We overhaul drive shafts at customers' plants, and the crews still seal the closing covers by hand. The beads wander and covers come back leaking. I want a sealant dispensing cell with a six-axis arm that a crew can roll into a hall, hook up and run. The covers are 76 mm across the body, 84 over the lip and 28 tall, and get a 1.2 mm bead round the inner edge of the floor, within 0.5 mm of its path. One person loads ten or more by hand from the front, and they're done in a minute. The sealant is about 50 Pa s and comes from a metering pump beside the cell at up to 10 bar. No drips between covers.

Crews will use the arm for other jobs too, so it needs 7 kg at the flange, 800 mm reach to the wrist centre, and an ISO 9409-1-31.5-4-M5 flange for our tools. If the control runs away, the arm must stop turning on its base without tearing its own wiring. Nobody gets at a moving arm; gaps to ISO 13857. Spilled sealant must stay away from the electrics. I'd like any motor or worn drive part swapped on site without pulling the arm's wiring.

Halls give us a spot 1.4 m wide and 1.5 m deep with 2.9 m of height, 230 V single phase at 1.3 kW, and air at 6 bar. Keep it under 550 kg. We need fifty a year. We're a welding and machining shop with two fitters on assembly, and any tooling made for one part has to be something we can machine here.

---

## What the bead and the 7 kg ask for

The nozzle runs a circle of 64.5 mm, 203 mm long. At about 110 mm/s that takes 1.8 s, and 3.1 s with approach and valve. Twelve covers then take 12 × 3.1 = 37 s, so the carrier gets twelve nests. The flow is π/4 × 1.2² × 110 = 124 mm³/s.

The arm's worst static case is stretched level with 7 kg at the flange. With estimated link masses, J2 holds 9.81 × (7×0.94 + 7×0.22 + 3.5×0.45 + 3.5×0.72 + 1.5×0.88) = 133 N m.

## Fitting it into the spot

| Choice | Taken | Alternative | Why it loses |
|---|---|---|---|
| Front guard | two sashes that part in the middle | one sash | 1,142 high; raised to the same opening it ends at 2,980, over the 2.9 m |
| | | hinged door | one leaf swings over 0.8 m out of the 1.5 m spot, two leaves still over 0.2 m |
| Arm's place | on the table, at 880 | under the roof | its reactions would rock the frame at 2.2 m, on castors |
| J2 motor | across the swivel, with a belt | in line with the joint | 132 long outside a cheek at 62, it reaches 194 from the middle; the swivel's side is at 96 |

The sashes hang on common ropes and balance each other. The lower pane is 6 mm thick and the upper 4, because the lower sash is shorter. Open, they leave 956 mm of height. Shut, their outer rails stand 4 mm from the table's nose and from a ledge above. A guard lock bolts the upper sash until the controller reports standstill. The ropes then hold the lower one, which has its own coded switch.

## Six axes

Every axis has a servo with brake, a toothed belt and a strain wave reducer with its own crossed roller bearing. Output is motor torque × belt ratio × reducer ratio × 0.75, capped by the reducer.

| Axis | Needs, N m | Gives, rated / peak | Drive |
|---|---|---|---|
| J1 | acceleration only | 86 / 258 | 400 W, 30:54, 50:1 |
| J2 | 133 | 145 / 395 | 600 W, 30:38, 80:1 |
| J3 | 51 | 76 / 178 | 400 W, 1:1, 80:1 |
| J4, J5 | 6 | 15 / 44 | 100 W, 30:38, 50:1 |
| J6 | 0 with the load on its axis | 7 / 23 | 100 W, 30:21, mitre gears, 50:1 |

J1 turns about 14 kg m² (estimate), so its peak gives 258 / 14 = 18 rad/s². Its reducer bearing bears 580 N m of tilt against J2's peak of 395. At J2, J3 and J5 the inner link sits in a fork: the reducer carries one side, a ball bearing on a trunnion the other. The trunnion is tightened last, once it has centred itself.

The pin that clocks the tool flange on the J6 reducer ends 6 mm below the flange's face; standing proud there, it would ask each tool for a hole. That leaves it 4 mm in the flange, 3.5 without its chamfer, where retaining compound holds it with π × 5 × 3.5 × 15 = 825 N (estimate). The torque passes by the friction of the six screws, 6 × 3,000 × 0.12 × 0.015 = 32 N m (estimate) against J6's peak of 23. A tool can bring its own pin for the hole, as the valve's bracket does.

Reach is 50 + 440 + √(420² + 35²) = 911 mm.

## Stopping a runaway

J1 works over ±170°. At 172° a dog under the swivel meets a block between two aluminium bars in a steel ring. At 370°/s the arm carries ½ × 14.1 × 6.46² = 294 J. A rubber pad would need about 230 cm³ for that (estimate); the channel, 12 mm high, holds 50. Instead the block drives a 10 mm wide bar through a throat that irons it to about 8. By a hand estimate this resists with 455 N m, so 294 J take 0.65 rad, or 37°, of about 47° available. That takes the amplifier as tripped: with the rated 86 N m still driving it would be 294 / (455 − 86) = 0.80 rad, or 46°, and with the peak of 258 N m the stroke would run out. The bar is then renewed. So that the dog never meets the block under power, a safety-rated position monitor, apart from the motion control, must drop the amplifier's contactors in time; the trip angle has to be worked out from their delay, and may cost some of the ±170°.

## A valve that doesn't drip

Air at 6 bar on a 24 mm piston gives 271 N. Against it stand the spring, about 59 N when open, and 10 bar on the diaphragm's 14 mm mean diameter, 154 N: 213 N in all. The poppet shuts from the outlet's side, and its last millimetre in the 6 mm throat draws π/4 × 6² × 1 = 28 mm³ back from the nozzle. The bead needs an estimated 7 bar. A rolling diaphragm keeps sealant off the cylinder's sliding parts.

## Pieces, materials and processes at fifty a year

| Family | Material | Process | What it asks of the shape |
|---|---|---|---|
| Frame | S235 tube 80 × 80 × 3 | sawn, welded, coated | holes drilled after welding |
| Table | 6061-T6, 20 mm | laser, drilled | flat; threads for most of what stands on it |
| Panels | DC01, 5052-H32, galvanised steel | laser and bend | open flanges |
| Six arm links | A356; base and swivel heat-treated | sand cast, milled | walls about 4 mm, 1.5° draft, 2 mm stock on faces |
| Arm covers | PA12 | nylon powder printing | follow the links' skin; no mould |
| Pulleys, trunnions | 6061-T6 | turned; pulleys then milled | grooves open at one end |
| Stop ring, block, dog | 42CrMo4 | ring cut from plate, all milled | flat faces |
| Valve | 304, 303, 6061-T6; FKM diaphragm | milled, turned; moulded | a small mould we can machine |
| Sashes | 6063-T6 profile, polycarbonate | sawn, routed | square cuts |
| Sliders, sheaves | acetal | milled, turned | plain shapes |

Die-cast links would need hardened dies; sand patterns we can machine. Motors, reducers, belts, bearings, controller, safety relay, sensors and castors are bought.

## Wiring and hoses

One harness rises through the hollow J1 reducer, passes the J2 and J3 trunnions and the hollow J4 reducer, and ends in the forearm. It is tied on both sides of each of these joints. J1 twists it by 170° over 180 mm, 944° a metre; its thickest members are taken to bear 1,000. Inside the arm, no wire crosses J5 or J6. The sealant hose, valve air and sensor lead share a 30 mm conduit, hung from a spring balancer. Rubber strips, glued and squeezed into the 2 mm gaps, close the table's sides and stand 4 mm above it as a rim. They are cut from 2.5 mm sheet, as a lipped profile without a stock section would need a bought die. The cable entries stand on top of the table, and the air units sit outside the cabinet.

## Assembly and service

Weld, drill and coat the frame, then fit floor, table and rear wall. Build the arm from the base up on the bench, draw in the harness before the J4 to J6 motors, tension the belts and close the covers. Bolt the arm to the table on two dowels. Valve, controller, panels, sashes and carrier follow.

Belts and motors of J2 to J6 lie behind screwed covers. The J1 motor comes out downwards, with the arm off the table.

## Check against the brief

| Target | Verdict |
|---|---|
| Bead 1.2 mm, within 0.5 mm | to be tested; nest and pins allow 0.25 + 0.1 = 0.35, which leaves 0.15 for the arm |
| Ten covers in a minute | twelve nests; 37 s worked out, to be tested under the monitor's speed limit |
| 10 bar, no drips | opening force met, 271 against 213 N; diaphragm and drips to be tested |
| 7 kg | not shown: at rest with the load's centre on the flange's axis, 120 mm from its face, J2 needs 141 of 145 N m and J5 14.0 of 15, too close on estimated masses and an assumed efficiency of 0.75; both have to be settled before release, and the driven pulleys enlarged if the torque falls short; warming to be tested |
| 800 mm reach | met by the arm, 911; inside the shut cell the walls cut it short in most directions |
| Tool flange | met: four M5 on 31.5, recess 20, spigot 40 and locating hole 5, which is free to a depth of 6 mm |
| Runaway stop | missed: if the amplifier drives on at its peak the stroke runs out, and the monitor that rules this out has still to be worked out; with the amplifier tripped, to be tested by a crash on the first arm, stretched out on a stand clear of the cell's walls, with the hose conduit fitted; it relies on the amplifier tripping; that the wiring survives the twist isn't shown |
| Guarding | missed for a runaway arm, which could break a pane, until the monitor's zone and speed limit are worked out; gaps 4 mm at the sashes' outer rails, to be tested all round |
| Spills | to be tested |
| Motors and worn drive parts without pulling wiring | missed for the J1 and J4 belts and pulleys and the J1 to J4 reducers and bearings, as the harness runs through them or their joints; the J1 and J3 motors come out once it is untied and eased aside; met for the rest. To the buyer: would a spare arm, swapped whole, do for the missed parts? |
| 1.4 × 1.5 × 2.9 m | met: 1,244 × 1,332 × 2,565 over duct, stop button, air units and lamp |
| 550 kg | met, 462; by the usual rule of counting three of the four castors, 154 kg each, of 200 |
| 230 V, 1.3 kW | met by the units' ratings, 1,200 W controller and 60 W of 24 V; the six motors add up to 1,700 W, so short peaks are to be tested |
| Air at 6 bar | met: the valve holds open down to 213 / 452 mm² = 4.7 bar, friction aside |
| Fifty a year, own tooling | output to be tested: two fitters have about 80 hours a cell; own tooling missed for the guide and sash profiles: they must be found as stock sections, or need a bought die, which we can't machine here; any without a stock section must be redrawn to suit one |

Trade-offs, some still open:
- The arm can reach the cell's walls, so the controller has to limit its zone. A runaway could break a pane and hit someone, so the same monitor must watch this zone and the arm's speed too: from 370°/s even J1's peak torque would take 294 / 258 = 1.14 rad, or 65°, to stop the stretched arm, and the cell has no room for that. The speed limit must be low enough, and the zone set back far enough, for the run-on after a trip, which has to be measured.
- J2 to J6 have software limits only, without buffers; a runaway J4 could tear the harness. So the monitor must watch J4 too, or J4 needs a hard stop; neither is in the model yet.
- A crash twists the harness beyond its lifetime figure once, by 172 + 37 = 209° over 180 mm, or 1,161° a metre against 1,000, so harness and ring are inspected afterwards. The makers of its cables and hoses have to confirm that twist before release, or the free length must grow.
- A tool held further out overloads the wrist motors while lifting. To the buyer: how far from the flange do your tools' centres of mass lie?
- The J5 and J6 reducers are built to order, so a spare of each comes with every cell.
- Small shrinkage voids may remain in some castings. Where they would lie has to be worked out with the foundry, and the feeders changed if they reach threads, seats or loaded walls.

I haven't yet put the monitor or any redrawn guide or sash profile into the model below. I won't release it before the monitor is in, every profile has its stock section, the 7 kg, the harness's twist in a crash and the castings' voids are settled, and the buyer has answered on the spare arm and the tools.

design.py (build123d, millimetres) builds the pieces and their assembly, and ends with product, the parts list, where each made piece names the folder of its shop programs. Its other words: bodies: what moves as one, the first standing still; joins: how the copies of a body hold; joints: a tree, each at 0 in the pose drawn; stops: copies that meet at the end of a range; couples: gears, screws, belts and cables; springs: their two ends; cables: drawn only; order: each copy with the way it comes from, and how far; show: about six seconds of the product at work; bends: pressed aside as the other moves; yearly: how many are made in a year; spec: the ratings, loads, sizes and flows of such a product; drives: what moves each axis; tools: tool points with their payload; harnesses: wires and cables with their ends, holds and runs, cut to length. Part 1 of 6:

FILE: design.py
import functools
import math
from bisect import bisect
from contextlib import contextmanager
from itertools import accumulate
from types import SimpleNamespace as Sizes

from build123d import *


# ---------------------------------------------------------------- The arm's axes
# In each link X runs forward or along the link, and Y along the level axes: their belts lie at -Y, cables and the J6 belt at +Y.
TABLE_Z = 880
ARM_X, ARM_Y = -143, 290
SHOULDER_X, SHOULDER_Z = 50, 330
UPPER_ARM = 440
ELBOW_OFFSET = 35
FOREARM = 420
HAND = 80
POSE = {"J1": 42, "J2": 15, "J3": -29, "J4": 0, "J5": -46, "J6": 42}
# The arm's own travel, with J3 counted from the upper arm. In the cell the controller's safe zones keep it off walls and table.
TRAVEL = {"J1": (-170, 170), "J2": (-100, 145), "J3": (-70, 213), "J4": (-190, 190), "J5": (-125, 125), "J6": (-360, 360)}

# ---------------------------------------------------------------- The arm's skin
# Rows: place along the link, its two edges in the side view, half its width, fullness of the section.
DRAFT, WALL, UPPER_WALL, STOCK = 1.5, 4, 4.7, 2
BASE_TOP, BASE_REAR = 165, -147
FOOT, FOOT_T, FOOT_HOLES, FOOT_SEAT, FOOT_SEAT_Y = 190, 12, 160, 18, 71.5
BASE_ROWS = [(6, -165, 78, 71, 4), (30, -165, 78, 71, 4), (90, -165, 79, 76, 3.8), (135, -165, 80, 80, 3.4), (172, -165, 80, 80, 3.4)]
BASE_FLANK = [(-220, 69), (-66, 69), (-18, 105), (-220, 105)]  # drawn in, so that a driver passes straight down to the rear screws
FOOT_PINS, FOOT_PIN_D = [(0, -86), (0, 86)], 8
SWIVEL_Z = BASE_TOP + 1
SHOULDER_R = 76
SWIVEL_ROWS = [(SWIVEL_Z - 6, -81, 70, 84, 4), (SWIVEL_Z + 2, -86, 73, 91, 4.5), (SWIVEL_Z + 14, -88, 75, 95, 5), (215, -88, 80, 96, 5), (245, -83, 93, 96, 5), (285, -58, 114, 96, 5),
               (SHOULDER_Z, SHOULDER_X - SHOULDER_R - 4, SHOULDER_X + SHOULDER_R - 2, 96, 5)]
ELBOW_R, ELBOW_HUB_R = 61, 54
UPPER_ROWS = [(20, -54, 58, 49, 4.5), (90, -54, 58, 49, 4.5), (165, -53, 57, 50, 4.5), (203, -54, 57, 54, 4.5), (226, -57, 59, 74, 5), (250, -59, 60, 93, 5), (284, -60, 61, 96, 5), (UPPER_ARM, -ELBOW_R, ELBOW_R, 96, 5)]
NOSE_X, NOSE_R = 100, 49
ELBOW_ROWS = [(-63, 14, 78, 34, 3), (-58, -2, 91, 45, 3.6), (-46, -16, 99, 50, 4.5), (0, -36, 101, 50, 4.5), (45, -32, 100, 50, 4), (70, -19, 95, 50, 2.9),
              (92, ELBOW_OFFSET - NOSE_R, ELBOW_OFFSET + NOSE_R + 1, NOSE_R, 2), (NOSE_X + 5, ELBOW_OFFSET - NOSE_R, ELBOW_OFFSET + NOSE_R, NOSE_R, 2)]
WRIST_R, WRIST_HUB_R = 42, 40
FORE_ROWS = [(NOSE_X - 4, -NOSE_R, NOSE_R, NOSE_R, 2), (135, -NOSE_R, NOSE_R, NOSE_R, 2), (170, -47, 47, 51, 2.5), (205, -46, 46, 60, 3.6), (235, -46, 46, 66, 4.2), (320, -44, 44, 67, 4.2), (FOREARM, -WRIST_R, WRIST_R, 67, 4.2)]
WRIST_NOSE_R = 36
# Across a fork: side of the inner link, face for the reducer's output, inside of the cheek, its boss, face under the cover,
# face for the motor, outside of the motor's wall, middle of the belt.
FORK = Sizes(hub=52, output=53, gap=54.5, boss=62, seam=72, motor=46, wall=52, belt=75, screw=4)
TINES = Sizes(hub=41, output=42, gap=43, boss=48, seam=52, motor=33, wall=38, belt=56, screw=3)
GASKET_T, GASKET_GAP, COVER_LAND = 1.5, 1.15, 5
SWIVEL_DECK = 248
SWIVEL_GAP = [(-120, SWIVEL_DECK - 8), (-70, SWIVEL_DECK), (39, SWIVEL_DECK), (82, 186), (160, 186), (160, 430), (-120, 430)]
UPPER_GAP = [(205, -69), (321, -26.5), (321, 8), (315, 33), (290, 73), (520, 73), (520, -69)]
FORE_GAP = [(334, -55), (372.5, 0), (334, 55), (480, 55), (480, -55)]
FORE_COVER_X = 222
SWIVEL_COVER_SCREWS = {(2, 174): 270, (55, 179): 315, (81, 248): 330, (110, 335): 0, (47, 395): 90, (-22, 311): 155, (-65, 251): 155}  # each with the way to its wall
UPPER_COVER_SCREWS = {(252, -47): 255, (252, 48): 105, (365, -49): 270, (365, 50): 90, (474, -36): 315, (474, 36): 45}
FORE_COVER_SCREWS = {(231, -33): 270, (231, 33): 90, (352, -32): 270, (352, 32): 90, (451, 0): 0}
HOOD_Z, HOOD_SLOPE = 68, 12
HOOD_SCREWS = [(6, -43), (6, 43), (-52, -38), (-52, 38), (65, -32), (65, 32)]
ACCESS_D = 70  # over the J1 output screws

# ---------------------------------------------------------------- The drives
# Strain wave units: flange, its bolt circle, body, output and its bolt circle, input and its bolt circle.
# Those of J2, J3 and J5 are ordered with a through shaft, which brings the input to the output's side. Those of the wrist are built to
# order, with the crossed roller bearing round the cup and no input hub, and so are shorter than stock units. Teeth and rollers are left out
GEAR_J1 = Sizes(size=32, ratio=50, od=142, ft=10, pcd=126, n=12, m=5, body=114, depth=33.5, out_z=24, proud=3, out_d=96, out_pcd=60, out_n=12, out_m=4, shaft=45, bore=36, in_z=-41.5, in_d=45, in_pcd=40.5, in_n=6, in_m=3)
GEAR_J2 = Sizes(size=32, ratio=80, od=138, ft=10, pcd=125, n=12, m=5, body=110, depth=31, out_z=26, proud=1, out_d=90, out_pcd=66, out_n=12, out_m=5, shaft=32, bore=0, in_z=25.5, in_d=10, in_pcd=22, in_n=4, in_m=4)
GEAR_J3 = Sizes(size=25, ratio=80, od=107, ft=9, pcd=96, n=12, m=4, body=84, depth=24, out_z=22, proud=1, out_d=72, out_pcd=54, out_n=12, out_m=4, shaft=32, bore=0, in_z=21.5, in_d=10, in_pcd=22, in_n=4, in_m=4)
GEAR_J4 = Sizes(size=17, ratio=50, od=84, ft=7, pcd=74, n=12, m=3, body=64, depth=28.5, out_z=20, proud=3, out_d=54, out_pcd=40, out_n=8, out_m=3, shaft=24, bore=19, in_z=-35.5, in_d=32, in_pcd=25.5, in_n=4, in_m=3)
GEAR_J5 = Sizes(size=17, ratio=50, od=79, ft=6, pcd=71, n=8, m=3, body=60, depth=15, out_z=15, proud=1, out_d=50, out_pcd=36, out_n=8, out_m=3, shaft=20, bore=0, in_z=14.5, in_d=6, in_pcd=13, in_n=3, in_m=3)
GEAR_J6 = Sizes(size=14, ratio=50, od=70, ft=6, pcd=62, n=8, m=3, body=52, depth=11, out_z=18, proud=1, out_d=42, out_pcd=30, out_n=6, out_m=3, shaft=8, bore=0, in_z=-44, in_d=8, in_pcd=0, in_n=0, in_m=0)
J6_SCREW_ANGLES = (-105, -75, -15, 15, 75, 105)  # in pairs between the tool's threads
OUTPUT_PIN, PIN_HOLE = 5, 4.97  # the dowels are tight in the link, and slide into the reducer's output
# A pilot or a round dowel locates each joint, and a diamond pin clocks it: its head's length, the width of its two lands, their play in the hole
DIAMOND_HEAD, DIAMOND_LAND, DIAMOND_PLAY = 5, 1, 0.04
PIN_SLOT = 1  # the base and the J6 output are clocked by a round dowel instead, in a slot of H7 that is so much longer than wide
J1_FACE = SWIVEL_Z + 2
J1_SEAT = J1_FACE - GEAR_J1.out_z
J2_SEAT, J3_SEAT, J5_SEAT = GEAR_J2.out_z - FORK.output, GEAR_J3.out_z - FORK.output, GEAR_J5.out_z - TINES.output
FLANGE_T = 10
J6_SEAT = HAND - FLANGE_T - GEAR_J6.out_z
SWIVEL_FLOOR, SWIVEL_SOLE, SWIVEL_SOLE_W = 173.5, 11.5, 132  # seat of the J1 screws; thickness and width of the floor that carries the arm
SWIVEL_HAUNCH = [(40, 174), (110, 174), (110, 280)]  # between floor and front wall, under each cheek
DECK_PAD, DECK_PAD_W = 8, 86  # the deck's thickness round the front half of the access hole, and over what width
# The swivel's front wall, which carries J1's torque from cheek to cheek, is as thick
SWIVEL_FRONT = [(26, SWIVEL_DECK - DECK_PAD), (35, SWIVEL_DECK - DECK_PAD), (80, 175), (90, 175), (39, SWIVEL_DECK), (26, SWIVEL_DECK)]
# Servo motors with brake and absolute encoder.
SERVO_600 = Sizes(watts=600, square=60, length=132, brake=24, cap=26, pilot=50, pcd=70, m=5, shaft=14, out=30)
SERVO_400 = Sizes(watts=400, square=60, length=114, brake=24, cap=26, pilot=50, pcd=70, m=5, shaft=14, out=30)
SERVO_100 = Sizes(watts=100, square=40, length=82, brake=18, cap=20, pilot=30, pcd=45, m=3, shaft=8, out=25)
J1_MOTOR_Z, J4_MOTOR_X = 45, 37
MOTOR_PLATE_T, J4_BRACKET_T, TENSION, KEEPER_T = 4, 6, 1, 1
# HTD 5M and 3M belts: pitch, width, back, pitch line over the land, radius of a tooth.
# Their pulleys: a groove's depth, its radii at root and tip, toothed face, hub of the motor's pulley.
# The belts' round teeth are drawn with facets
HTD5 = Sizes(pitch=5, width=9, back=1.1, land=0.57, tooth=1.49, deep=2.2, root=1.6, tip=0.5, face=11, hub=9)
HTD3 = Sizes(pitch=3, width=6, back=0.8, land=0.38, tooth=0.85, deep=1.3, root=0.95, tip=0.3, face=7, hub=7)
DRIVE_TEETH, RIM_T, GROOVE_FLARE = 30, 1, 6
BELTS = {"J1": (HTD5, 85, 54), "J2": (HTD5, 93, 38), "J3": (HTD5, 96, 30), "J4": (HTD3, 59, 38), "J5": (HTD3, 100, 38), "J6": (HTD3, 128, 21)}
J2_BELT_ANGLE, J3_BELT_ANGLE, J4_BELT_ANGLE = 54, 2, 8
J1_BELT_Z, J4_BELT_X = 30, 59.5
STEADY, STEADY_T, STEADY_SEAT = (78, 104), 6, 64.97  # the plate of the 6810 that takes the J1 belt's pull
# Each mitre gear is set to its mounting distance by a shim behind it, picked from 0.2 to 0.8 in steps of 0.05.
MITRE_TEETH, MITRE_BACK, MITRE_SHIM = 20, 22, 0.5
# Trunnions on the cable side: journal, bearing outside and width, its retaining ring's inside and groove, seal outside, the cheek's bore, flange, bolt circle.
TRUNNION = Sizes(journal=50, race=65, width=7, clip=(60, 67), seal=62, eye=54, flange=78, t=4, pcd=66, n=6, m=4, bore=40, end=38.5)
WRIST_TRUNNION = Sizes(journal=25, race=37, width=7, clip=(34, 38.2), seal=34, eye=28, flange=46, t=3.5, pcd=37, n=4, m=3, bore=13.5, end=MITRE_BACK + MITRE_SHIM)
SEAL_W, BEARING_DEPTH, BEARING_RIM, TRUNNION_FLOAT, RETAINER_T, RETAINER_GROOVE, RETAINER_PLAY = 5, 13, 5, 0.3, 0.8, 1, 0.2
ADAPTER_D, ADAPTER_X, ADAPTER_END, ADAPTER_SCREW_X = 88, 111, 132, 126
QUILL_D, QUILL_T, QUILL_PCD = 22, 3, 43  # the housing of the J6 input's two bearings
POST_BOSS, LONG_POST, LONG_POST_D, TIE_EYE = 40, 45, 8, 34  # the harness's posts on either side of J4: their bosses' Y, length, diameter, place of the eye for the tie
# The J1 stop. At 172 degrees each way the swivel's dog meets the tooth of a block that lies between two buffers in the stop ring.
# In a crash the block drives a buffer through a throat of the ring, which irons it narrower and so brakes the arm; the buffer is then renewed.
# The buffers go in greased with MoS2 paste. A throat's wall leans over its buffer and keeps it down
STOP_RADII, STOP_RING_T, STOP_PCD, STOP_PLAY = (57.5, 67.5), 6, 128, 0.4
DOG_ANGLE, STOP_TOOTH, STOP_FOOT, STOP_BUFFER, STOP_WINDOW, STOP_SCREW_ANGLES = 135, 8, 28, 56, 252, (135, 165)  # degrees
BUFFER_T, BUFFER_PLAY = 5, 0.2
# A throat: angle and radius of its land at the ring's top, the land's length, slope and length of a flank, the wall's lean.
# Its dovetail cutter: diameter at the tip, how far that stands under the ring, stroke along the flank, stock left for it.
THROAT = Sizes(angle=71, r=64.5, land=2, slope=20, flank=12, lean=8, cutter=10, under=0.5, stroke=8, stock=0.3)
DOG, DOG_T, DOG_R, DOG_SCREW = (16, 42, 7), 4, 59, 13
DOG_PLAY, DOG_GAP = 0.3, 1.2  # of its plate in the swivel's pocket; of its tooth over the ring, whose faces stay as rolled
# Tool flange to ISO 9409-1-31.5-4-M5.
FLANGE_D, FLANGE_PCD, FLANGE_RECESS = 40, 31.5, 20
FLANGE_PIN, PIN_ROOM = 10, 6  # length of the pin to the J6 output and of the bracket's own; depth of the locating hole that is left free for a tool's pin
# Connector box behind the base, with the battery board.
BOX_W, BOX_H, BOX_L, BOX_Z, BOX_WALL, LID_T = 110, 150, 56, 87, 4, 3
SOCKET_Z, SOCKET_WINDOW, SOCKET_HOLES = 64, (35, 60), (32, 83)  # heavy-duty housing of size 10 B
PLUG, PLUG_SPAN, PLUG_ENTRY = (43, 73), (27, 84), (0, -50, 58)
CASE_W, CASE_DEEP, CASE_T, CASE_CAP_T, CASE_HOLES, CELL_PITCH, CELL_L = 34, 46, 8, 4, (32, 62), 15.2, 50.5
BOARD_L, BOARD_W, BOARD_T, BOARD_HOLES, BOARD_Z, BOARD_POST = 80, 40, 1.6, (70, 30), 88, 6
BOTTOM_PLATE, BOTTOM_T, BOTTOM_OPENING, BOTTOM_X, BOTTOM_RECESS = (206, 132), 2.5, (194, 108), -41, 4

# ---------------------------------------------------------------- The dispensing valve
BRACKET, BRACKET_T, BRACKET_SPAN = 50, 6, (-46, 22)
VALVE_FACE, VALVE_BACK, VALVE_W, VALVE_Z = -17, 20, 40, 28
CYLINDER_L, CYLINDER_BORE, VALVE_CAP_T, VALVE_PCD, VALVE_STROKE = 38, 24, 5, 32, 2
VALVE_RIM, SPIGOT_D = 4, 26  # the body's recess for the cylinder's spigot
NOZZLE_TIP, NOZZLE_FLATS = 110, (14, 4)
PIPE_D, PIPE_OUT, PIPE_TOP, PIPE_BEND, PIPE_X = 16, 80, -140, 40, -4

# ---------------------------------------------------------------- The cell
TUBE, TUBE_WALL, TUBE_R = 80, 3, 6
FRAME_X, FRONT, BOTTOM, TOP = 600, -500, 140, 2210
BACK = 620
INNER_X = FRAME_X - TUBE
CABINET_Y, TABLE_T, FLOOR_T, SHEET_T, BEND_K = -450, 20, 3, 1.5, 0.38
FLOOR_Z = BOTTOM + TUBE + FLOOR_T
RAIL_SCREWS, TABLE_SCREWS = (-450, -150, 150, 450), (-440, 0, 440)
CASTOR_H, CASTOR_WHEEL, CASTOR_TRAIL, CASTOR_PLATE, CASTOR_HOLES, CASTOR_TURN = 130, 100, 35, 140, (105, 80), 60
GUIDE_W, GUIDE_D, GUIDE_X, GUIDE_TOP, GROOVE_W, GROOVE_DEEP = 45, 75, 568, 2330, 14, 12
SASH_BAR, SASH_X, SASH_Y, PANE_GROOVE = 30, 564, -555, 6.4
UPPER_SASH, LOWER_SASH = (1838, 2486), (388, 882)
SASH_TRAVEL = (UPPER_SASH[0] - LOWER_SASH[1]) / 2
SLIDER, SLIDER_SEAT, SLIDER_Z = (13.6, 60, 15), 9, 80
CORD_D, CORD_Y, SHEAVE_X, SHEAVE_Z, SHEAVE_D = 1.5, -526, 552, 2170, 30
STRIP_X, STRIP_W, STRIP_T, STRIP_Z = 531, 20, 5, (235, 2135)
PANE_BLOCK, PANE_BLOCK_Z = 30, (990, 2110)
# Shut, the sashes' outer rails stand GUARD_GAP from the table's nose and from the transom's ledge (ISO 13857)
GUARD_GAP, NOSE_W, LEDGE_T, LEDGE_Z = 4, 1072, 10, 1988
GUARD_Y = SASH_Y + SASH_BAR / 2 + GUARD_GAP
TRANSOM_Z, TRANSOM_T = (1960, 2205), 6
SWITCH_X, SWITCH_Z, GUARD_LOCK_Z, CLIP_Z, CLIP_HIGH = 556, 1180, 1310, 1000, 4.5
BOLT_D, BOLT_AT, BOLT_STROKE, STRIKE_SCREWS = 8, (4, 25), 14, (80, 120)
ENTRY, ENTRY_T, ENTRY_WINDOW, ENTRY_HOLES = (84, 76), 6, (70, 50), (64, 64)  # the arm's cables through the table
DOOR_W, DOOR_Z, DOOR_DEEP, LOCK_X, LOCK_Z = 854, (232, 822), 16, -375, (316, 729)
DOOR_Y = CABINET_Y - 2.5 - DOOR_DEEP
CONTROL_Z, CONTROL_X, CONTROL_HOLE = 702, (160, 222, 301), 22.3  # IEC 60947-5-1
CARRIER, CARRIER_T, CARRIER_Y, CARRIER_Z = (650, 320), 10, -95, 1086
LEG, LEGS, NEST_D, NEST_DEEP = 40, (600, 270), 76.5, 4
NESTS = [(92 * (k - 2.5), y) for k in range(6) for y in (-65, 65)]
CUP_AT, CUP_D, CUP_H, CUP_WEB = (212, 286), 72, 170, 3
HOSE_D, HOSE_FOOT, BALANCER_AT = 30, (-338, 470), (196, -40)
RAIL_Y, RAIL_Z = -200, 470
WALL_T, WALL_FLANGE, WALL_FLANGE_Z, WALL_SCREWS = 3, 55, (TABLE_Z + 10, TOP - TUBE - 6), range(920, 2100, 390)  # the rear wall's flanges on the posts
HATCH_OPENING, HATCH_Z, HATCH_LAP = (150, 180), TABLE_Z + 106, (24, 9)  # behind the arm's connector box
TABLE_GAP, TABLE_LIP = 2, 4  # along the table's sides


# ================================================================ Where the links stand
BASE = Location((ARM_X, ARM_Y, TABLE_Z), (0, 0, -90))
SWIVEL = BASE * Rot(0, 0, POSE["J1"])
UPPER = SWIVEL * Pos(SHOULDER_X, 0, SHOULDER_Z) * Rot(0, POSE["J2"] - 90, 0)
ELBOW = UPPER * Pos(UPPER_ARM, 0, 0) * Rot(0, 90 - POSE["J3"], 0)
FORE = ELBOW * Pos(0, 0, ELBOW_OFFSET) * Rot(POSE["J4"], 0, 0)
WRIST = FORE * Pos(FOREARM, 0, 0) * Rot(0, -POSE["J5"], 0)
FLANGE = WRIST * Pos(HAND, 0, 0) * Rot(0, 90, 0) * Rot(0, 0, POSE["J6"])
HOOD = Pos(0, 0, HOOD_Z) * Rot(0, -HOOD_SLOPE, 0)


# ================================================================ Features
X, Y, Z = Vector(1, 0, 0), Vector(0, 1, 0), Vector(0, 0, 1)
ON_END = (Align.CENTER, Align.CENTER, Align.MIN)
CUT, KEEP = Mode.SUBTRACT, Mode.INTERSECT
PITCH = {3: 0.5, 4: 0.7, 5: 0.8, 6: 1, 8: 1.25, 10: 1.5, 12: 1.75}
CLEAR = {3: 3.4, 4: 4.5, 5: 5.5, 6: 6.6, 8: 9, 10: 11}
WASHERS = {3: (3.2, 7, 0.5), 4: (4.3, 9, 0.8), 5: (5.3, 10, 1)}
RIVET_NUTS = {4: (6, 8.7, 4.7), 5: (7, 9.8, 5.6), 6: (9, 11.2, 7.2)}  # hole, length as set, bore of the neck
POINT = math.tan(math.radians(20))


def ring(d, n, centre=(0, 0), start=0):
    return [(centre[0] + d / 2 * math.cos(math.radians(start + k * 360 / n)), centre[1] + d / 2 * math.sin(math.radians(start + k * 360 / n))) for k in range(n)]


def corners(w, h, centre=(0, 0)):
    return [(centre[0] + i * w / 2, centre[1] + j * h / 2) for i, j in ((-1, -1), (1, -1), (1, 1), (-1, 1))]


def at_x(x, spots):
    return [Vector(x, y, z) for y, z in spots]


def at_y(y, spots):
    return [Vector(x, y, z) for x, z in spots]


def at_z(z, spots):
    return [Vector(x, y, z) for x, y in spots]


def drilled(points, out, d, depth, sink=0, flat=False, ream=False, lead=0.3):
    """Holes that enter at the points against the direction out."""
    return Sizes(points=points, out=out, d=d, depth=depth, sink=sink, flat=flat, ream=ream, lead=lead, m=0)


def tapped(points, out, m, thread, sink=0, pitch=None, lead=0.3):
    pitch = pitch or PITCH[m]
    return Sizes(points=points, out=out, d=round(m - pitch + 0.01, 1), depth=round(thread + 2 * pitch, 1), sink=sink, flat=False, ream=False, lead=lead, m=m, thread=thread, pitch=pitch)


def sunk(points, out, m, depth, lead=0.3):
    """Holes for ISO 10642 countersunk screws."""
    return drilled(points, out, CLEAR[m], depth, sink=round(2.24 * m, 2), lead=lead)


def outline(points, r=0, holes=()):
    with BuildSketch() as sketch:
        with BuildLine():
            Polyline(*points, close=True)
        make_face()
        if r:
            fillet(sketch.vertices(), r)
        for hole in holes:
            add(hole, mode=CUT)
    return sketch.sketch


def rounded(w, h, r, centre=(0, 0)):
    with BuildSketch() as sketch:
        with Locations(centre):
            RectangleRounded(w, h, r) if r else Rectangle(w, h)
    return sketch.sketch


def discs(d, spots=((0, 0),), stretch=0, angle=0):
    with BuildSketch() as sketch:
        with Locations(*spots):
            SlotCenterToCenter(stretch, d, rotation=angle) if stretch else Circle(d / 2)
    return sketch.sketch


def sector(inner, outer, angle):
    """Part of a ring, to both sides of +X."""
    with BuildSketch() as sketch:
        Circle(outer)
        Circle(inner, mode=CUT)
        add(outline([(0, 0), *(ring(4 * outer, 1, start=way * angle / 2)[0] for way in (-1, 1))]), mode=KEEP)
    return sketch.sketch


def grown(sketch, by):
    with BuildSketch() as larger:
        add(sketch)
        offset(amount=by)
    return larger.sketch


def along_x(sketch, x0, x1, mode=Mode.ADD):
    extrude(Plane.YZ.offset(x0) * sketch, x1 - x0, dir=X, mode=mode)


def along_y(sketch, y0, y1, mode=Mode.ADD):
    extrude(Plane.XZ.offset(-y0) * sketch, y1 - y0, dir=Y, mode=mode)


def along_z(sketch, z0, z1, mode=Mode.ADD):
    extrude(Plane.XY.offset(z0) * sketch, z1 - z0, dir=Z, mode=mode)


def block(x0, x1, y0, y1, z0, z1, mode=Mode.ADD):
    with Locations(((x0 + x1) / 2, (y0 + y1) / 2, (z0 + z1) / 2)):
        Box(abs(x1 - x0), abs(y1 - y0), abs(z1 - z0), mode=mode)


def rods(points, way, d, length, mode=Mode.ADD):
    with Locations(*[Plane(p, z_dir=way) for p in points]):
        Cylinder(d / 2, length, align=ON_END, mode=mode)


def turned(profile, mode=Mode.ADD):
    """A profile of (radius, height) revolved about Z."""
    revolve(Plane.XZ * outline(profile), Axis.Z, mode=mode)


def lathed(profile):
    with BuildPart() as piece:
        turned(profile)
    return piece.part


def seat(at, out, d, depth):
    """A bored seat with a lead-in chamfer."""
    add(Plane(at, z_dir=out) * lathed([(0, 0.2), (d / 2 + 0.7, 0.2), (d / 2, -0.5), (d / 2, -depth), (0, -depth)]), mode=CUT)


def drill(groups):
    cutters = []
    for h in groups:
        r, top = h.d / 2, (h.m or h.d) / 2
        mouth = [(h.sink / 2 + h.lead, h.lead), (top, top - h.sink / 2)] if h.sink else [(top, h.lead)]
        thread = [(top, -h.thread), (r, -h.thread)] if h.m else []
        cutter = lathed([(0, h.lead), *mouth, *thread, (r, -h.depth), (0, -h.depth - (0 if h.flat else r * POINT))])
        cutters += [Plane(p, z_dir=h.out) * cutter for p in h.points]
    if cutters:
        add(cutters, mode=CUT)


# ================================================================ Flowing bodies
def section(x, lo, hi, half, n, slope):
    """A link's outline across X: lo to hi in Z, half to each side in Y, drafted from the parting at Y = 0."""
    mid, depth, edges, spans = (lo + hi) / 2, (hi - lo) / 2, [], 16
    lean = min(slope * half, 0.6 * depth)
    turns = [k * math.pi / 400 for k in range(401)]
    rise = [math.sin(t) ** (2 / n) if 0 < k < 400 else 0 for k, t in enumerate(turns)]
    fine = [(half * r, mid + (depth - lean * r) * math.copysign(abs(math.cos(t)) ** (2 / n), math.cos(t))) for t, r in zip(turns, rise)]
    run = [0, *accumulate(math.dist(a, b) for a, b in zip(fine, fine[1:]))]
    spots = [(bisect(run, s := run[-1] * k / spans) - 1, s) for k in range(1, spans)]
    points = [fine[0], *([a + (b - a) * (s - run[i]) / (run[i + 1] - run[i]) for a, b in zip(fine[i], fine[i + 1])] for i, s in spots), fine[-1]]
    for side in (1, -1):
        ways = [Vector(0, way * side * half, -lean).normalized() * (run[-1] / spans) for way in (1, -1)]
        edges.append(Edge.make_spline([Vector(x, side * y, z) for y, z in points], ways, parameters=list(range(spans + 1)), scale=False))
    return Wire(edges)


def barrel(row):
    """Rows that close a link in a crowned barrel about its joint's axis."""
    x, lo, hi, half, n = row
    mid, r = (lo + hi) / 2, (hi - lo) / 2
    angles = [math.radians(a) for a in (10, 20, 30, 40, 50, 60, 68, 76, 83)]
    return [(x + r * math.sin(a), mid - r * math.cos(a), mid + r * math.cos(a), half * (1 - (0.985 * math.sin(a)) ** n) ** (1 / n), n - (n - 3.2) * math.sin(a) ** 4) for a in angles]


def even(rows, count):
    """Rows at even steps, on curves that pass through the given ones without overshooting."""
    steps = [math.hypot(b[0] - a[0], max(abs(v - u) for u, v in zip(a[1:4], b[1:4]))) for a, b in zip(rows, rows[1:])]
    rates = [[(v - u) / h for u, v in zip(a, b)] for a, b, h in zip(rows, rows[1:], steps)]
    slopes = [rates[0], *([2 * p * q / (p + q) if p * q > 0 else 0 for p, q in zip(a, b)] for a, b in zip(rates, rates[1:])), rates[-1]]
    out = []
    for i in range(count):
        s, k = i * sum(steps) / (count - 1), 0
        while k < len(steps) - 1 and s > steps[k]:
            s, k = s - steps[k], k + 1
        t, h = s / steps[k], steps[k]
        out.append([(1 + 2 * t) * (1 - t) ** 2 * a + t * (1 - t) ** 2 * h * p + t * t * (3 - 2 * t) * b + t * t * (t - 1) * h * q for a, b, p, q in zip(rows[k], rows[k + 1], slopes[k], slopes[k + 1])])
    return out


def flowing(rows, wall=0, closed=False, count=24):
    """A smooth solid along X through the rows; with a wall, the room inside it."""
    if wall:
        near = [(rows[max(k - 1, 0)], rows[min(k + 1, len(rows) - 1)]) for k in range(len(rows))]
        rows = [(r[0], *(r[i] + way * wall * min(math.hypot(1, (b[i] - a[i]) / (b[0] - a[0])), 1.4) for i, way in ((1, 1), (2, -1), (3, -1))), r[4]) for r, (a, b) in zip(rows, near)]
    rows = even(rows + barrel(rows[-1]) if closed else rows, count)
    near = [(rows[max(k - 1, 0)], rows[min(k + 1, count - 1)]) for k in range(count)]
    steep = [min(math.hypot(1, max(abs(b[1] - a[1]), abs(b[2] - a[2])) / (b[0] - a[0])), 4) for a, b in near]
    return Solid.make_loft([section(*r, math.tan(math.radians(DRAFT)) * s) for r, s in zip(rows, steep)])


def upright(rows, wall, closed, count):
    """The same along Z, for rows whose edges are given in X."""
    return flowing([(z, -front, -rear, half, n) for z, rear, front, half, n in rows], wall, closed, count).rotate(Axis.Y, -90)


@functools.cache
def base_skin(wall=0):
    flanks = [outline([(x, way * y) for x, y in BASE_FLANK[::way]], 12) for way in (1, -1)]
    with BuildPart() as skin:
        add(upright(BASE_ROWS, wall, False, 9))
        for flank in flanks:
            along_z(grown(flank, wall) if wall else flank, 0, 180, CUT)
    return skin.part


@functools.cache
def swivel_skin(wall=0):
    return upright(SWIVEL_ROWS, wall, True, 32)


@functools.cache
def upper_skin(wall=0):
    return flowing(UPPER_ROWS, wall, True, 44)


@functools.cache
def elbow_skin(wall=0):
    return flowing([(x + wall * max(0, 1 - k / 3), *row) for k, (x, *row) in enumerate(ELBOW_ROWS)], wall, False, 22)


@functools.cache
def fore_skin(wall=0):
    return flowing(FORE_ROWS, wall, True, 40)


# ================================================================ Belt runs
def pitch_radius(form, teeth):
    return teeth * form.pitch / (2 * math.pi)


def belt_run(axis):
    """Centre distance of a stock belt, and the angles at which the pulleys' grooves meet its teeth."""
    form, teeth, driven = BELTS[axis]
    r1, r2, centres = pitch_radius(form, DRIVE_TEETH), pitch_radius(form, driven), 100
    for _ in range(12):
        lean = math.asin((r1 - r2) / centres)
        run = (teeth * form.pitch - r1 * (math.pi + 2 * lean) - r2 * (math.pi - 2 * lean)) / 2
        centres = run / math.cos(lean)
    top = math.pi / 2 - lean
    return Sizes(form=form, teeth=teeth, driven=driven, r1=r1, r2=r2, centres=centres, lean=lean, run=run,
                 phase1=math.degrees(top + form.pitch / 2 / r1), phase2=math.degrees(top - (0.5 - run / form.pitch) % 1 * form.pitch / r2))


RUNS = {axis: belt_run(axis) for axis in BELTS}
J2_AT, J3_AT, J5_AT = (SHOULDER_X, SHOULDER_Z), (UPPER_ARM, 0), (FOREARM, 0)
J1_MOTOR = (-RUNS["J1"].centres, 0)
J2_MOTOR = ring(2 * RUNS["J2"].centres, 1, J2_AT, 180 + J2_BELT_ANGLE)[0]
J3_MOTOR = ring(2 * RUNS["J3"].centres, 1, J3_AT, 180 - J3_BELT_ANGLE)[0]
J4_MOTOR = ring(2 * RUNS["J4"].centres, 1, (0, ELBOW_OFFSET), 90 + J4_BELT_ANGLE)[0]
J5_MOTOR, J6_MOTOR = (FOREARM - RUNS["J5"].centres, 0), (FOREARM - RUNS["J6"].centres, 0)


def flange_ring(gear, centre=(0, 0)):
    return ring(gear.pcd, gear.n, centre, 180 / gear.n)


def output_ring(gear, centre=(0, 0)):
    if gear is GEAR_J6:
        return [ring(gear.out_pcd, 1, centre, angle)[0] for angle in J6_SCREW_ANGLES]
    return ring(gear.out_pcd, gear.out_n, centre, 180 / gear.out_n)


def dowel_ring(gear, centre=(0, 0)):
    """One pin where a pilot centres the link, as on the hollow units; two in a fork, which has no pilot."""
    return ring(FLANGE_PCD, 1, centre, 180) if gear is GEAR_J6 else ring(gear.out_pcd, 1 if gear.bore else 2, centre)


def motor_ring(motor, centre=(0, 0)):
    return ring(motor.pcd, 4, centre, 45)


# ================================================================ Cast links
# Each is its outside less its core; the seats and holes are then machined. "full" is what the foundry adds to a wall.
LEAN = math.tan(math.radians(DRAFT))


def drum(r, y0, y1, edge):
    """A hub about Y, drafted to both sides, with a rounded rim at +Y."""
    with BuildSketch() as half:
        Polygon((0, y0), (r + y0 * LEAN, y0), (r, 0), (r - y1 * LEAN, y1), (0, y1), align=None)
        fillet(half.vertices().group_by(Axis.Y)[-1].sort_by(Axis.X)[-1], edge)
    revolve(half.sketch, Axis.Y)


def drafted_end(axis, at, way):
    """Takes off what lies beyond a face across the parting, which leans back to both sides."""
    rim = [(at, 0), (at - way * 120 * LEAN, 120), (at + way * 40, 120), (at + way * 40, -120), (at - way * 120 * LEAN, -120)]
    along_z(outline(rim), -200, 200, CUT) if axis == "X" else along_x(outline([(y, z) for z, y in rim]), -200, 200, CUT)


def lug(d, at, angle):
    """A screw's boss, run into the wall that lies at the angle."""
    return discs(d, ring(d, 1, at, angle), d, angle)


def fork_walls(fork, gap, joint, gear, trunnion, screws, post=None, wall=WALL):
    """What a fork's core leaves standing: the wall round the gap and the bosses for output, trunnion, covers and tie post."""
    along_y(grown(outline(gap, 6), wall), -fork.gap - wall, fork.gap + wall, CUT)
    rods(at_y(-fork.gap, [joint]), -Y, gear.out_pcd + 3 * gear.out_m + 1, fork.boss + STOCK - fork.gap, CUT)
    rods(at_y(fork.gap, [joint]), Y, trunnion.flange + 1, fork.boss + STOCK - fork.gap, CUT)
    for way in (1, -1):
        for at, angle in screws.items():
            along_y(lug(2 * fork.screw + 4, at, angle), way * (fork.seam - 4 * fork.screw), way * 120, CUT)
    if post:
        rods(at_y(fork.gap, [post]), Y, 14, fork.boss + STOCK - fork.gap, CUT)
    for way, bore in ((-1, gear.shaft + 4), (1, trunnion.eye)):
        rods(at_y(way * (fork.gap - 6), [joint]), Y * way, bore - 2 * STOCK, fork.boss - fork.gap + 10)


def fork_gap(fork, gap, joint, gear):
    with BuildPart() as core:
        along_y(outline(gap, 6), -fork.gap, fork.gap)
        rods(at_y(STOCK - fork.output, [joint]), -Y, gear.out_pcd + 3 * gear.out_m, 10, CUT)
    return core.part


def fork_faces(fork, joint, gear, trunnion, post=None):
    """The machined faces and bores of a fork."""
    rods(at_y(-fork.output, [joint]), Y, gear.out_pcd + 3 * gear.out_m + 1, STOCK + 1, CUT)
    rods(at_y(-fork.boss, [joint]), -Y, gear.out_pcd + 3 * gear.out_m + 3, STOCK + 1, CUT)
    rods(at_y(fork.boss, [joint]), Y, trunnion.flange + 3, STOCK + 1, CUT)
    seat(at_y(-fork.boss, [joint])[0], -Y, gear.shaft + 4, 12)
    seat(at_y(fork.boss, [joint])[0], Y, trunnion.eye, 12)
    if post:
        rods(at_y(fork.boss, [post]), Y, 18, STOCK + 1, CUT)


def fork_holes(fork, joint, gear, trunnion, screws):
    web = fork.boss - fork.output
    return [drilled(at_y(-fork.boss, output_ring(gear, joint)), -Y, CLEAR[gear.out_m], web + 3),
            drilled(at_y(-fork.boss, dowel_ring(gear, joint)), -Y, PIN_HOLE, web + 4, ream=True),
            tapped(at_y(fork.boss, ring(trunnion.pcd, trunnion.n, joint)), Y, trunnion.m, web + 1),
            *[tapped(at_y(way * fork.seam, screws), Y * way, fork.screw, 2 * fork.screw + 1) for way in (1, -1)]]


def motor_seat(fork, motor, centre, way, angle):
    """Both faces of a motor's wall, and the slots in which the motor slides to tension its belt."""
    along_y(rounded(motor.square + 5, motor.square + 5, motor.square / 10 + 5, centre), way * fork.motor, way * (fork.motor - STOCK - 1), CUT)
    along_y(rounded(motor.square + 2, motor.square + 2, 5.5, centre), way * fork.wall, way * (fork.wall + STOCK + 1), CUT)
    along_y(discs(motor.pilot + 0.4, [centre], 2 * TENSION, angle), way * (fork.motor - 1), way * (fork.wall + 1), CUT)
    along_y(discs(CLEAR[motor.m], motor_ring(motor, centre), 2 * TENSION, angle), way * (fork.motor - 1), way * (fork.wall + 1), CUT)


# ---- Base
PLATE_SCREWS, STEADY_SCREWS = corners(36, 86, (round(J1_MOTOR[0]), 0)), corners(54, 92)
BASE_POST, BASE_EARTHS = (-62, 43), [(-30, 7), (-55, 7)]
SHELF, SHELF_AT = (182, 107), (-48, 0)
BOTTOM_SCREWS = [(x, y) for x in (-114, -37, 40) for y in (-60, 60)]
BOX_SCREWS = [(-46, 22), (22, 22), (46, 104), (-46, 104), (46, 152), (-46, 152)]
BASE_HOLES = [tapped(at_z(J1_SEAT, flange_ring(GEAR_J1)), Z, GEAR_J1.m, 11),
              drilled(at_z(0, corners(FOOT_HOLES, FOOT_HOLES)), -Z, 11, FOOT_T + 4),
              tapped(at_z(J1_MOTOR_Z, PLATE_SCREWS + STEADY_SCREWS), -Z, 5, 10), tapped(at_z(J1_MOTOR_Z, [BASE_POST]), -Z, 5, 10),
              tapped(at_z(BOTTOM_RECESS, BOTTOM_SCREWS), -Z, 3, 5.1), tapped(at_x(BASE_REAR, BOX_SCREWS), -X, 4, 11.5),
              drilled(at_z(0, FOOT_PINS[:1]), -Z, FOOT_PIN_D, FOOT_T + 4, ream=True), tapped(at_y(FOOT / 2, BASE_EARTHS), Y, 5, 11)]


@functools.cache
def base_outside():
    with BuildPart() as base:
        add(base_skin())
        for x0, half, top in ((-FOOT / 2, FOOT / 2, FOOT_T + 4), (BASE_REAR - 10, 74, FOOT_T + 1)):
            foot = Plane.XZ * outline([(x0 - 1, -4.5), (half + 1, -4.5), (half + 1, top), (x0 - 1, top)])
            extrude(foot, half, both=True, taper=DRAFT)
        fillet([e for e in base.edges().filter_by(GeomType.LINE) if abs(e.center().Y) > FOOT / 2 - 0.1 and abs(e.center().X) > 80], 12)
        drafted_end("X", BASE_REAR - 3.5, -1)
        drafted_end("Z", BASE_TOP + 4, 1)
    return base.part


@functools.cache
def base_core():
    with BuildPart() as core:
        add(base_skin(WALL))
        block(BASE_REAR + 7, 100, -100, 100, 11, BASE_TOP - WALL, KEEP)
        rods([(0, 0, J1_SEAT - 9)], Z, GEAR_J1.od + 11, 40, CUT)
        block(-40, 100, -100, 100, J1_SEAT - 9, BASE_TOP, CUT)
        for way in (1, -1):  # shelves for the motor plate and the bearing plate
            along_z(rounded(SHELF[0] - 14, 50, 5, (SHELF_AT[0], way * 61)), J1_MOTOR_Z - STOCK, J1_MOTOR_Z + 8, CUT)
        along_z(rounded(*BOTTOM_OPENING, 12, (BOTTOM_X - 2, 0)), -30, 12)
        rods([(0, 0, J1_SEAT - 12)], Z, GEAR_J1.body - 2 * STOCK, 20)
        rods([(0, 0, J1_SEAT + STOCK)], Z, GEAR_J1.od - 1, 45)
        along_x(outline(corners(98, 132, (0, 88)), 8, [discs(13, BOX_SCREWS)]), BASE_REAR - 30, BASE_REAR + 8)
    return core.part


def make_base():
    with BuildPart() as base:
        add(base_outside())
        add(base_core(), mode=CUT)
        block(BASE_REAR, 120, -120, 120, 0, BASE_TOP, KEEP)
        along_z(rounded(BOTTOM_PLATE[0] + 1, BOTTOM_PLATE[1] + 1, 16, (BOTTOM_X, 0)), -1, BOTTOM_RECESS, CUT)
        along_z(rounded(*SHELF, 12, SHELF_AT), J1_MOTOR_Z - 4, J1_MOTOR_Z, CUT)
        seat((0, 0, BASE_TOP), Z, GEAR_J1.od + 3, BASE_TOP - J1_SEAT)
        seat((0, 0, J1_SEAT), Z, GEAR_J1.body, 10)
        for x, y in corners(FOOT_HOLES, FOOT_HOLES):  # seats for the screws' heads
            along_y(discs(10, [(x, FOOT_T + 5)], FOOT_SEAT), math.copysign(FOOT_SEAT_Y, y), math.copysign(FOOT, y), CUT)
        along_z(discs(FOOT_PIN_D, FOOT_PINS[1:], PIN_SLOT, 90), 0, FOOT_T + 3, CUT)
        drill(BASE_HOLES)
    return base.part


# ---- Swivel
SWIVEL_POST = (12, 266)
TUBE_HEAD = 48
DOG_AT, DOG_SCREWS = Pos(0, 0, SWIVEL_Z) * Rot(0, 0, DOG_ANGLE), ring(2 * DOG_SCREW, 2, (DOG_R, 0), 90)

SWIVEL_HOLES = [*fork_holes(FORK, J2_AT, GEAR_J2, TRUNNION, SWIVEL_COVER_SCREWS), tapped(at_y(FORK.boss, [SWIVEL_POST]), Y, 5, 10),
                drilled(at_z(J1_FACE, output_ring(GEAR_J1)), -Z, CLEAR[GEAR_J1.out_m], 8), drilled(at_z(J1_FACE, dowel_ring(GEAR_J1)), -Z, PIN_HOLE, 8, ream=True),
                tapped([(DOG_AT * Pos(p)).position for p in at_z(DOG_T, DOG_SCREWS)], -Z, 5, SWIVEL_SOLE - DOG_T + 2)]


@functools.cache
def swivel_outside():
    with BuildPart() as swivel:
        add(swivel_skin())
        drafted_end("Z", SWIVEL_Z - 4, -1)
    return swivel.part


@functools.cache
def swivel_core(full=0):
    with BuildPart() as core:
        add(swivel_skin(WALL + full))
        block(-120, 160, -120, 120, 100, SWIVEL_Z + 4.5, CUT)
        fork_walls(FORK, SWIVEL_GAP, J2_AT, GEAR_J2, TRUNNION, SWIVEL_COVER_SCREWS, SWIVEL_POST)
        block(-120, 0, STOCK - FORK.motor, -FORK.wall - STOCK, 160, SWIVEL_DECK - 1, CUT)  # the J2 motor's wall
        block(-120, 160, -SWIVEL_SOLE_W / 2, SWIVEL_SOLE_W / 2, 100, SWIVEL_Z + SWIVEL_SOLE, CUT)
        block(-1, 160, -FORK.gap - WALL, 1.5 - FORK.gap, 160, SWIVEL_DECK - 1, CUT)  # the web that brings J2's torque down to the floor
        for way in (1, -1):
            along_y(outline(SWIVEL_HAUNCH), way * FORK.gap, way * SWIVEL_SOLE_W / 2, CUT)
        along_y(outline(SWIVEL_FRONT), -FORK.gap - WALL, FORK.gap + WALL, CUT)
        block(0, ACCESS_D / 2, -DECK_PAD_W / 2, DECK_PAD_W / 2, SWIVEL_DECK - DECK_PAD, SWIVEL_DECK, CUT)
        rods([(0, 0, 135)], Z, TUBE_HEAD - 2 * STOCK, 45)
        rods([(0, 0, SWIVEL_DECK - 10)], Z, ACCESS_D - 2 * STOCK, 14)
    return core.part


def make_swivel():
    with BuildPart() as swivel:
        add(swivel_outside())
        block(-120, 160, -FORK.seam, FORK.seam, SWIVEL_Z, 450, KEEP)
        add(swivel_core(), mode=CUT)
        add(fork_gap(FORK, SWIVEL_GAP, J2_AT, GEAR_J2), mode=CUT)
        fork_faces(FORK, J2_AT, GEAR_J2, TRUNNION, SWIVEL_POST)
        motor_seat(FORK, SERVO_600, J2_MOTOR, -1, J2_BELT_ANGLE)
        seat((0, 0, SWIVEL_Z), -Z, GEAR_J1.out_d, 2)
        extrude(DOG_AT * rounded(*DOG, (DOG_R, 0)), DOG_T, dir=Z, mode=CUT)
        rods([(0, 0, SWIVEL_Z)], Z, TUBE_HEAD, SWIVEL_SOLE + 1, CUT)
        rods([(0, 0, SWIVEL_FLOOR)], Z, GEAR_J1.out_pcd + 10, 5, CUT)
        rods([(0, 0, SWIVEL_DECK)], -Z, ACCESS_D, DECK_PAD + 0.5, CUT)
        drill(SWIVEL_HOLES)
    return swivel.part


# ---- Upper arm
UPPER_POST, WAIST_POST, WAIST_POST_Y = (368, 22), (236, -26), 50
UPPER_HOLES = [*fork_holes(FORK, J3_AT, GEAR_J3, TRUNNION, UPPER_COVER_SCREWS), tapped(at_y(FORK.boss, [UPPER_POST]), Y, 5, 10),
               tapped(at_y(J2_SEAT, flange_ring(GEAR_J2)), -Y, GEAR_J2.m, 12), tapped(at_y(WAIST_POST_Y, [WAIST_POST]), Y, 5, 10)]


def hub_core(r, gear, face, ring_t, fork, trunnion):
    """The room in a hub, with the prints through its reducer seat and its bearing seat."""
    floor, side = fork.hub - BEARING_DEPTH - BEARING_RIM, fork.hub - WALL - 1
    with BuildPart() as core:
        revolve(outline([(0, -85), (gear.body / 2 - STOCK, -85), (gear.body / 2 - STOCK, face + ring_t), (r, face + ring_t), (r - 1, side), (trunnion.race / 2 + 5, side),
                         (trunnion.race / 2 + 5, floor), (trunnion.race / 2 + STOCK, floor), (trunnion.seal / 2 - STOCK, floor + 5.5), (trunnion.seal / 2 - STOCK, 85), (0, 85)]), Axis.Y)
    return core.part


def hub_seats(fork, trunnion):
    """The far bearing goes in from inside, over a cast lead-in, so that its seat is bored with the reducer's pilot. Its seal goes in from outside."""
    rods([Y * (fork.hub - BEARING_DEPTH + trunnion.width)], -Y, trunnion.race, trunnion.width + BEARING_RIM, CUT)
    rods([Y * (fork.hub - BEARING_DEPTH - RETAINER_PLAY)], -Y, trunnion.clip[1], RETAINER_GROOVE, CUT)
    seat(Y * fork.hub, Y, trunnion.seal, BEARING_DEPTH)


@functools.cache
def upper_outside():
    with BuildPart() as arm:
        add(upper_skin())
        drum(SHOULDER_R, -FORK.hub - STOCK, FORK.hub + STOCK, 8)
    return arm.part


@functools.cache
def upper_core(full=0):
    with BuildPart() as core:
        add(upper_skin(UPPER_WALL + full))
        fork_walls(FORK, UPPER_GAP, J3_AT, GEAR_J3, TRUNNION, UPPER_COVER_SCREWS, UPPER_POST, UPPER_WALL)
        block(0, 30, -60, 60, -70, 70, CUT)
        rods([(0, J2_SEAT + 10, 0)], -Y, 2 * SHOULDER_R - 2, 40, CUT)
        block(236, 322, STOCK - FORK.motor, -FORK.wall - STOCK, -70, 70, CUT)  # the J3 motor's wall
        along_y(discs(12, ring(40, 1, WAIST_POST, 180), 40), WAIST_POST_Y - UPPER_WALL, WAIST_POST_Y, CUT)  # the shelf of the post in the side opening
        rods(at_y(WAIST_POST_Y, [WAIST_POST]), -Y, 12, 8, CUT)
        rods([(0, FORK.hub - BEARING_DEPTH - BEARING_RIM, 0)], Y, TRUNNION.race + 10, 30, CUT)
        add(hub_core(SHOULDER_R - WALL - 1, GEAR_J2, J2_SEAT, 10, FORK, TRUNNION))
        rods([(0, J2_SEAT - STOCK, 0)], -Y, GEAR_J2.od - 2, 56)
    return core.part


def make_upper_arm():
    with BuildPart() as arm:
        add(upper_outside())
        block(-100, 520, -FORK.seam, FORK.seam, -100, 100, KEEP)
        add(upper_core(), mode=CUT)
        add(fork_gap(FORK, UPPER_GAP, J3_AT, GEAR_J3), mode=CUT)
        for way in (1, -1):
            rods([Y * way * FORK.hub], Y * way, 2 * SHOULDER_R + 4, 5, CUT)
        rods([(0, J2_SEAT, 0)], -Y, GEAR_J2.od + 2, 40, CUT)
        seat((0, J2_SEAT, 0), -Y, GEAR_J2.body, 11)
        hub_seats(FORK, TRUNNION)
        fork_faces(FORK, J3_AT, GEAR_J3, TRUNNION, UPPER_POST)
        motor_seat(FORK, SERVO_400, J3_MOTOR, -1, -J3_BELT_ANGLE)
        drill(UPPER_HOLES)
    return arm.part


# ---- Elbow
J4_LUG_X, J4_LUG_T, J4_EAR_Z = J4_MOTOR_X + J4_BRACKET_T, 9, (60, 76)
J4_SCREWS = [(y, sum(J4_EAR_Z) / 2) for y in (-32, 27)]
J4_LUG_CUT = (10, 22, 4.5)
J4_LUG_CUTS = [(J4_LUG_X - J4_LUG_CUT[0] / 2, y) for y, _ in J4_SCREWS]
HOOD_UP = Plane(HOOD).z_dir
ELBOW_POST = (-5, 42.5)
ELBOW_HOLES = [tapped(at_y(J3_SEAT, flange_ring(GEAR_J3)), -Y, GEAR_J3.m, 9), tapped(at_x(NOSE_X, flange_ring(GEAR_J4, (0, ELBOW_OFFSET))), X, GEAR_J4.m, 8.5),
               tapped(at_x(J4_LUG_X, J4_SCREWS), -X, 4, J4_LUG_T + 1.5), tapped([(HOOD * Pos(x, y)).position for x, y in HOOD_SCREWS], HOOD_UP, 3, 7),
               sunk(at_y(FORK.hub, [ELBOW_POST]), Y, 5, FORK.hub - POST_BOSS + 1)]


@functools.cache
def elbow_outside():
    with BuildPart() as elbow:
        add(elbow_skin())
        drafted_end("X", NOSE_X + 3.5, 1)
        drafted_end("X", ELBOW_ROWS[0][0] + 0.3, -1)
        drum(ELBOW_HUB_R, J3_SEAT - STOCK, FORK.hub + STOCK, 5)
    return elbow.part


@functools.cache
def elbow_core():
    with BuildPart() as core:
        add(elbow_skin(WALL))
        block(NOSE_X - 7, 130, -60, 60, -60, 110, CUT)
        rods([(0, J3_SEAT + 7, 0)], -Y, GEAR_J3.od + 2 + 2 * WALL, 40, CUT)
        block(-32, 38, -27, -20, 51, 70, Mode.ADD)  # room for the J4 motor
        rods([(0, FORK.hub - BEARING_DEPTH - BEARING_RIM, 0)], Y, TRUNNION.race + 10, 30, CUT)
        for y, z in J4_SCREWS:
            along_x(rounded(40, 14, 3, (y + math.copysign(14, y), z)), J4_LUG_X - STOCK, J4_LUG_X + J4_LUG_T, CUT)
        for x, y in HOOD_SCREWS:
            extrude(HOOD * Pos(0, 0, -11) * lug(10, (x, y), math.copysign(90, y)), 70, dir=HOOD_UP, mode=CUT)
        add(hub_core(ELBOW_HUB_R - 10, GEAR_J3, J3_SEAT, 7, FORK, TRUNNION))
        rods(at_y(POST_BOSS, [ELBOW_POST]), Y, 15, 20, CUT)
        rods([(NOSE_X - 10, 0, ELBOW_OFFSET)], X, GEAR_J4.body - 2 * STOCK, 40)
        rods([(0, J3_SEAT - STOCK, 0)], -Y, GEAR_J3.od - 2, 52)
    return core.part


def make_elbow():
    with BuildPart() as elbow:
        add(elbow_outside())
        split(bisect_by=Plane(HOOD), keep=Keep.BOTTOM)
        add(elbow_core(), mode=CUT)
        block(NOSE_X, 130, -60, 60, -60, 110, CUT)
        rods([(0, FORK.hub, 0)], Y, 2 * ELBOW_HUB_R + 4, 5, CUT)
        rods([(0, J3_SEAT, 0)], -Y, GEAR_J3.od + 2, 40, CUT)
        seat((0, J3_SEAT, 0), -Y, GEAR_J3.body, 8)
        hub_seats(FORK, TRUNNION)
        seat((NOSE_X, 0, ELBOW_OFFSET), X, GEAR_J4.body, 8)
        for centre in J4_LUG_CUTS:
            along_z(rounded(*J4_LUG_CUT, centre), J4_EAR_Z[0] - TENSION, 90, CUT)
        drill(ELBOW_HOLES)
    return elbow.part


# ---- Forearm
FORE_POST, FORE_POST_SEAT, TOOL_SOCKET_X, AIR_PORTS, FORE_DECK = (209, -7.5), 57, 256, [(226, -11), (226, 11)], 43
ADAPTER_SCREWS = [Vector(0, y, z) for y, z in ring(2, 6)]
FORE_HOLES = [*fork_holes(TINES, J5_AT, GEAR_J5, WRIST_TRUNNION, FORE_COVER_SCREWS), drilled(at_y(FORE_POST_SEAT, [FORE_POST]), Y, CLEAR[5], FORE_POST_SEAT - POST_BOSS + 2, lead=3),
              tapped(at_z(FORE_DECK, [(TOOL_SOCKET_X, 0)]), Z, 12, 9, pitch=1), tapped(at_z(FORE_DECK, AIR_PORTS), Z, 10, 9, pitch=1)]
FORE_RADIAL_HOLES = [sunk([X * ADAPTER_SCREW_X + way * (NOSE_R - 1)], way, 4, 6, lead=1.5) for way in ADAPTER_SCREWS]


@functools.cache
def fore_outside():
    with BuildPart() as arm:
        add(fore_skin())
        drafted_end("X", NOSE_X - 2.5, -1)
    return arm.part


@functools.cache
def fore_core(full=0):
    with BuildPart() as core:
        add(fore_skin(WALL + full))
        block(80, ADAPTER_END + 6, -60, 60, -60, 60, CUT)
        fork_walls(TINES, FORE_GAP, J5_AT, GEAR_J5, WRIST_TRUNNION, FORE_COVER_SCREWS)
        for (x, _), way in ((J5_MOTOR, -1), (J6_MOTOR, 1)):  # the motors' walls, and the covers' end walls
            block(x - 27, x + 27, way * (TINES.motor - STOCK), way * (TINES.wall + STOCK), -60, 60, CUT)
            block(FORE_COVER_X - 5, FORE_COVER_X + 5, way * (TINES.seam - WALL), way * 80, -60, 60, CUT)
        rods(at_y(POST_BOSS, [FORE_POST]), Y, 18, 30, CUT)
        along_z(rounded(58, 46, 10, (241, 0)), FORE_DECK - 6, 60, CUT)
        rods([(70, 0, 0)], X, ADAPTER_D - 2 * STOCK, 70)
    return core.part


def make_forearm():
    with BuildPart() as arm:
        add(fore_outside())
        block(80, NOSE_X + 1, -60, 60, -60, 60, CUT)
        for way in (1, -1):
            block(FORE_COVER_X - 0.5, 480, way * TINES.seam, way * 80, -60, 60, CUT)
        add(fore_core(), mode=CUT)
        add(fork_gap(TINES, FORE_GAP, J5_AT, GEAR_J5), mode=CUT)
        seat((NOSE_X + 1, 0, 0), -X, ADAPTER_D, ADAPTER_END - NOSE_X - 1)
        fork_faces(TINES, J5_AT, GEAR_J5, WRIST_TRUNNION)
        motor_seat(TINES, SERVO_100, J5_MOTOR, -1, 0)
        motor_seat(TINES, SERVO_100, J6_MOTOR, 1, 0)
        rods(at_y(FORE_POST_SEAT, [FORE_POST]), Y, 12, 8, CUT)
        rods(at_z(FORE_DECK, [(TOOL_SOCKET_X, 0), *AIR_PORTS]), Z, 19, 6, CUT)
        drill(FORE_HOLES + FORE_RADIAL_HOLES)
    return arm.part


# ---- Wrist
WRIST_HOLES = [tapped(at_y(J5_SEAT, flange_ring(GEAR_J5)), -Y, GEAR_J5.m, 7), tapped(at_x(J6_SEAT, flange_ring(GEAR_J6)), X, GEAR_J6.m, 7)]
GREASE_PORT = tapped([X * -WRIST_HUB_R], -X, 8, 11, pitch=1)
J6_BORE = GEAR_J6.depth + QUILL_T + 0.5


@functools.cache
def wrist_outside():
    with BuildPart() as wrist:
        add(flowing([(4, -34, 34, 33, 2.3), (30, -35, 35, 35, 2.1), (46, -WRIST_NOSE_R, WRIST_NOSE_R, WRIST_NOSE_R, 2), (J6_SEAT + 5, -WRIST_NOSE_R, WRIST_NOSE_R, WRIST_NOSE_R, 2)], count=6))
        drafted_end("X", J6_SEAT + 3, 1)
        drum(WRIST_HUB_R, J5_SEAT - STOCK, TINES.hub + STOCK, 7)
    return wrist.part


@functools.cache
def wrist_core():
    with BuildPart() as core:
        add(hub_core(GEAR_J5.body / 2 + 1.5, GEAR_J5, J5_SEAT, 6, TINES, WRIST_TRUNNION))
        rods([(10, 0, 0)], X, GEAR_J6.body - 10, 40)
        rods([(J6_SEAT - 10, 0, 0)], X, GEAR_J6.body - 2 * STOCK, 40)
    return core.part


def make_wrist():
    with BuildPart() as wrist:
        add(wrist_outside())
        add(wrist_core(), mode=CUT)
        block(J6_SEAT, 70, -50, 50, -50, 50, CUT)
        block(-50, 50, TINES.hub, 60, -50, 50, CUT)
        rods([(0, J5_SEAT, 0)], -Y, GEAR_J5.od + 2, 20, CUT)
        seat((0, J5_SEAT, 0), -Y, GEAR_J5.body, 7)
        hub_seats(TINES, WRIST_TRUNNION)
        seat((J6_SEAT, 0, 0), X, GEAR_J6.body, J6_BORE)
        drill([*WRIST_HOLES, GREASE_PORT])
    return wrist.part


# ================================================================ Covers and gaskets
def cover(outside, core, plane, screws, m, keep=None):
    """What lies of a link's shell beyond its seam, with counterbored screw holes."""
    with BuildPart() as shell:
        add(outside)
        split(bisect_by=plane.offset(GASKET_GAP), keep=Keep.TOP)
        if keep:
            block(*keep, KEEP)
        add(core, mode=CUT)
        rods(screws, plane.z_dir, CLEAR[m], 10, CUT)
        rods([p + plane.z_dir * COVER_LAND for p in screws], plane.z_dir, 1.5 * m + 2, 60, CUT)
    return shell.part


def side_cover(outside, core, fork, screws, way, keep=None):
    return cover(outside, core, Plane(Y * way * fork.seam, z_dir=Y * way), at_y(way * fork.seam, screws), fork.screw, keep)


@functools.cache
def make_swivel_belt_cover():
    return side_cover(swivel_outside(), swivel_core(), FORK, SWIVEL_COVER_SCREWS, -1, (-120, 160, -120, 120, SWIVEL_Z, 450))


@functools.cache
def make_upper_belt_cover():
    return side_cover(upper_outside(), upper_core(), FORK, UPPER_COVER_SCREWS, -1)
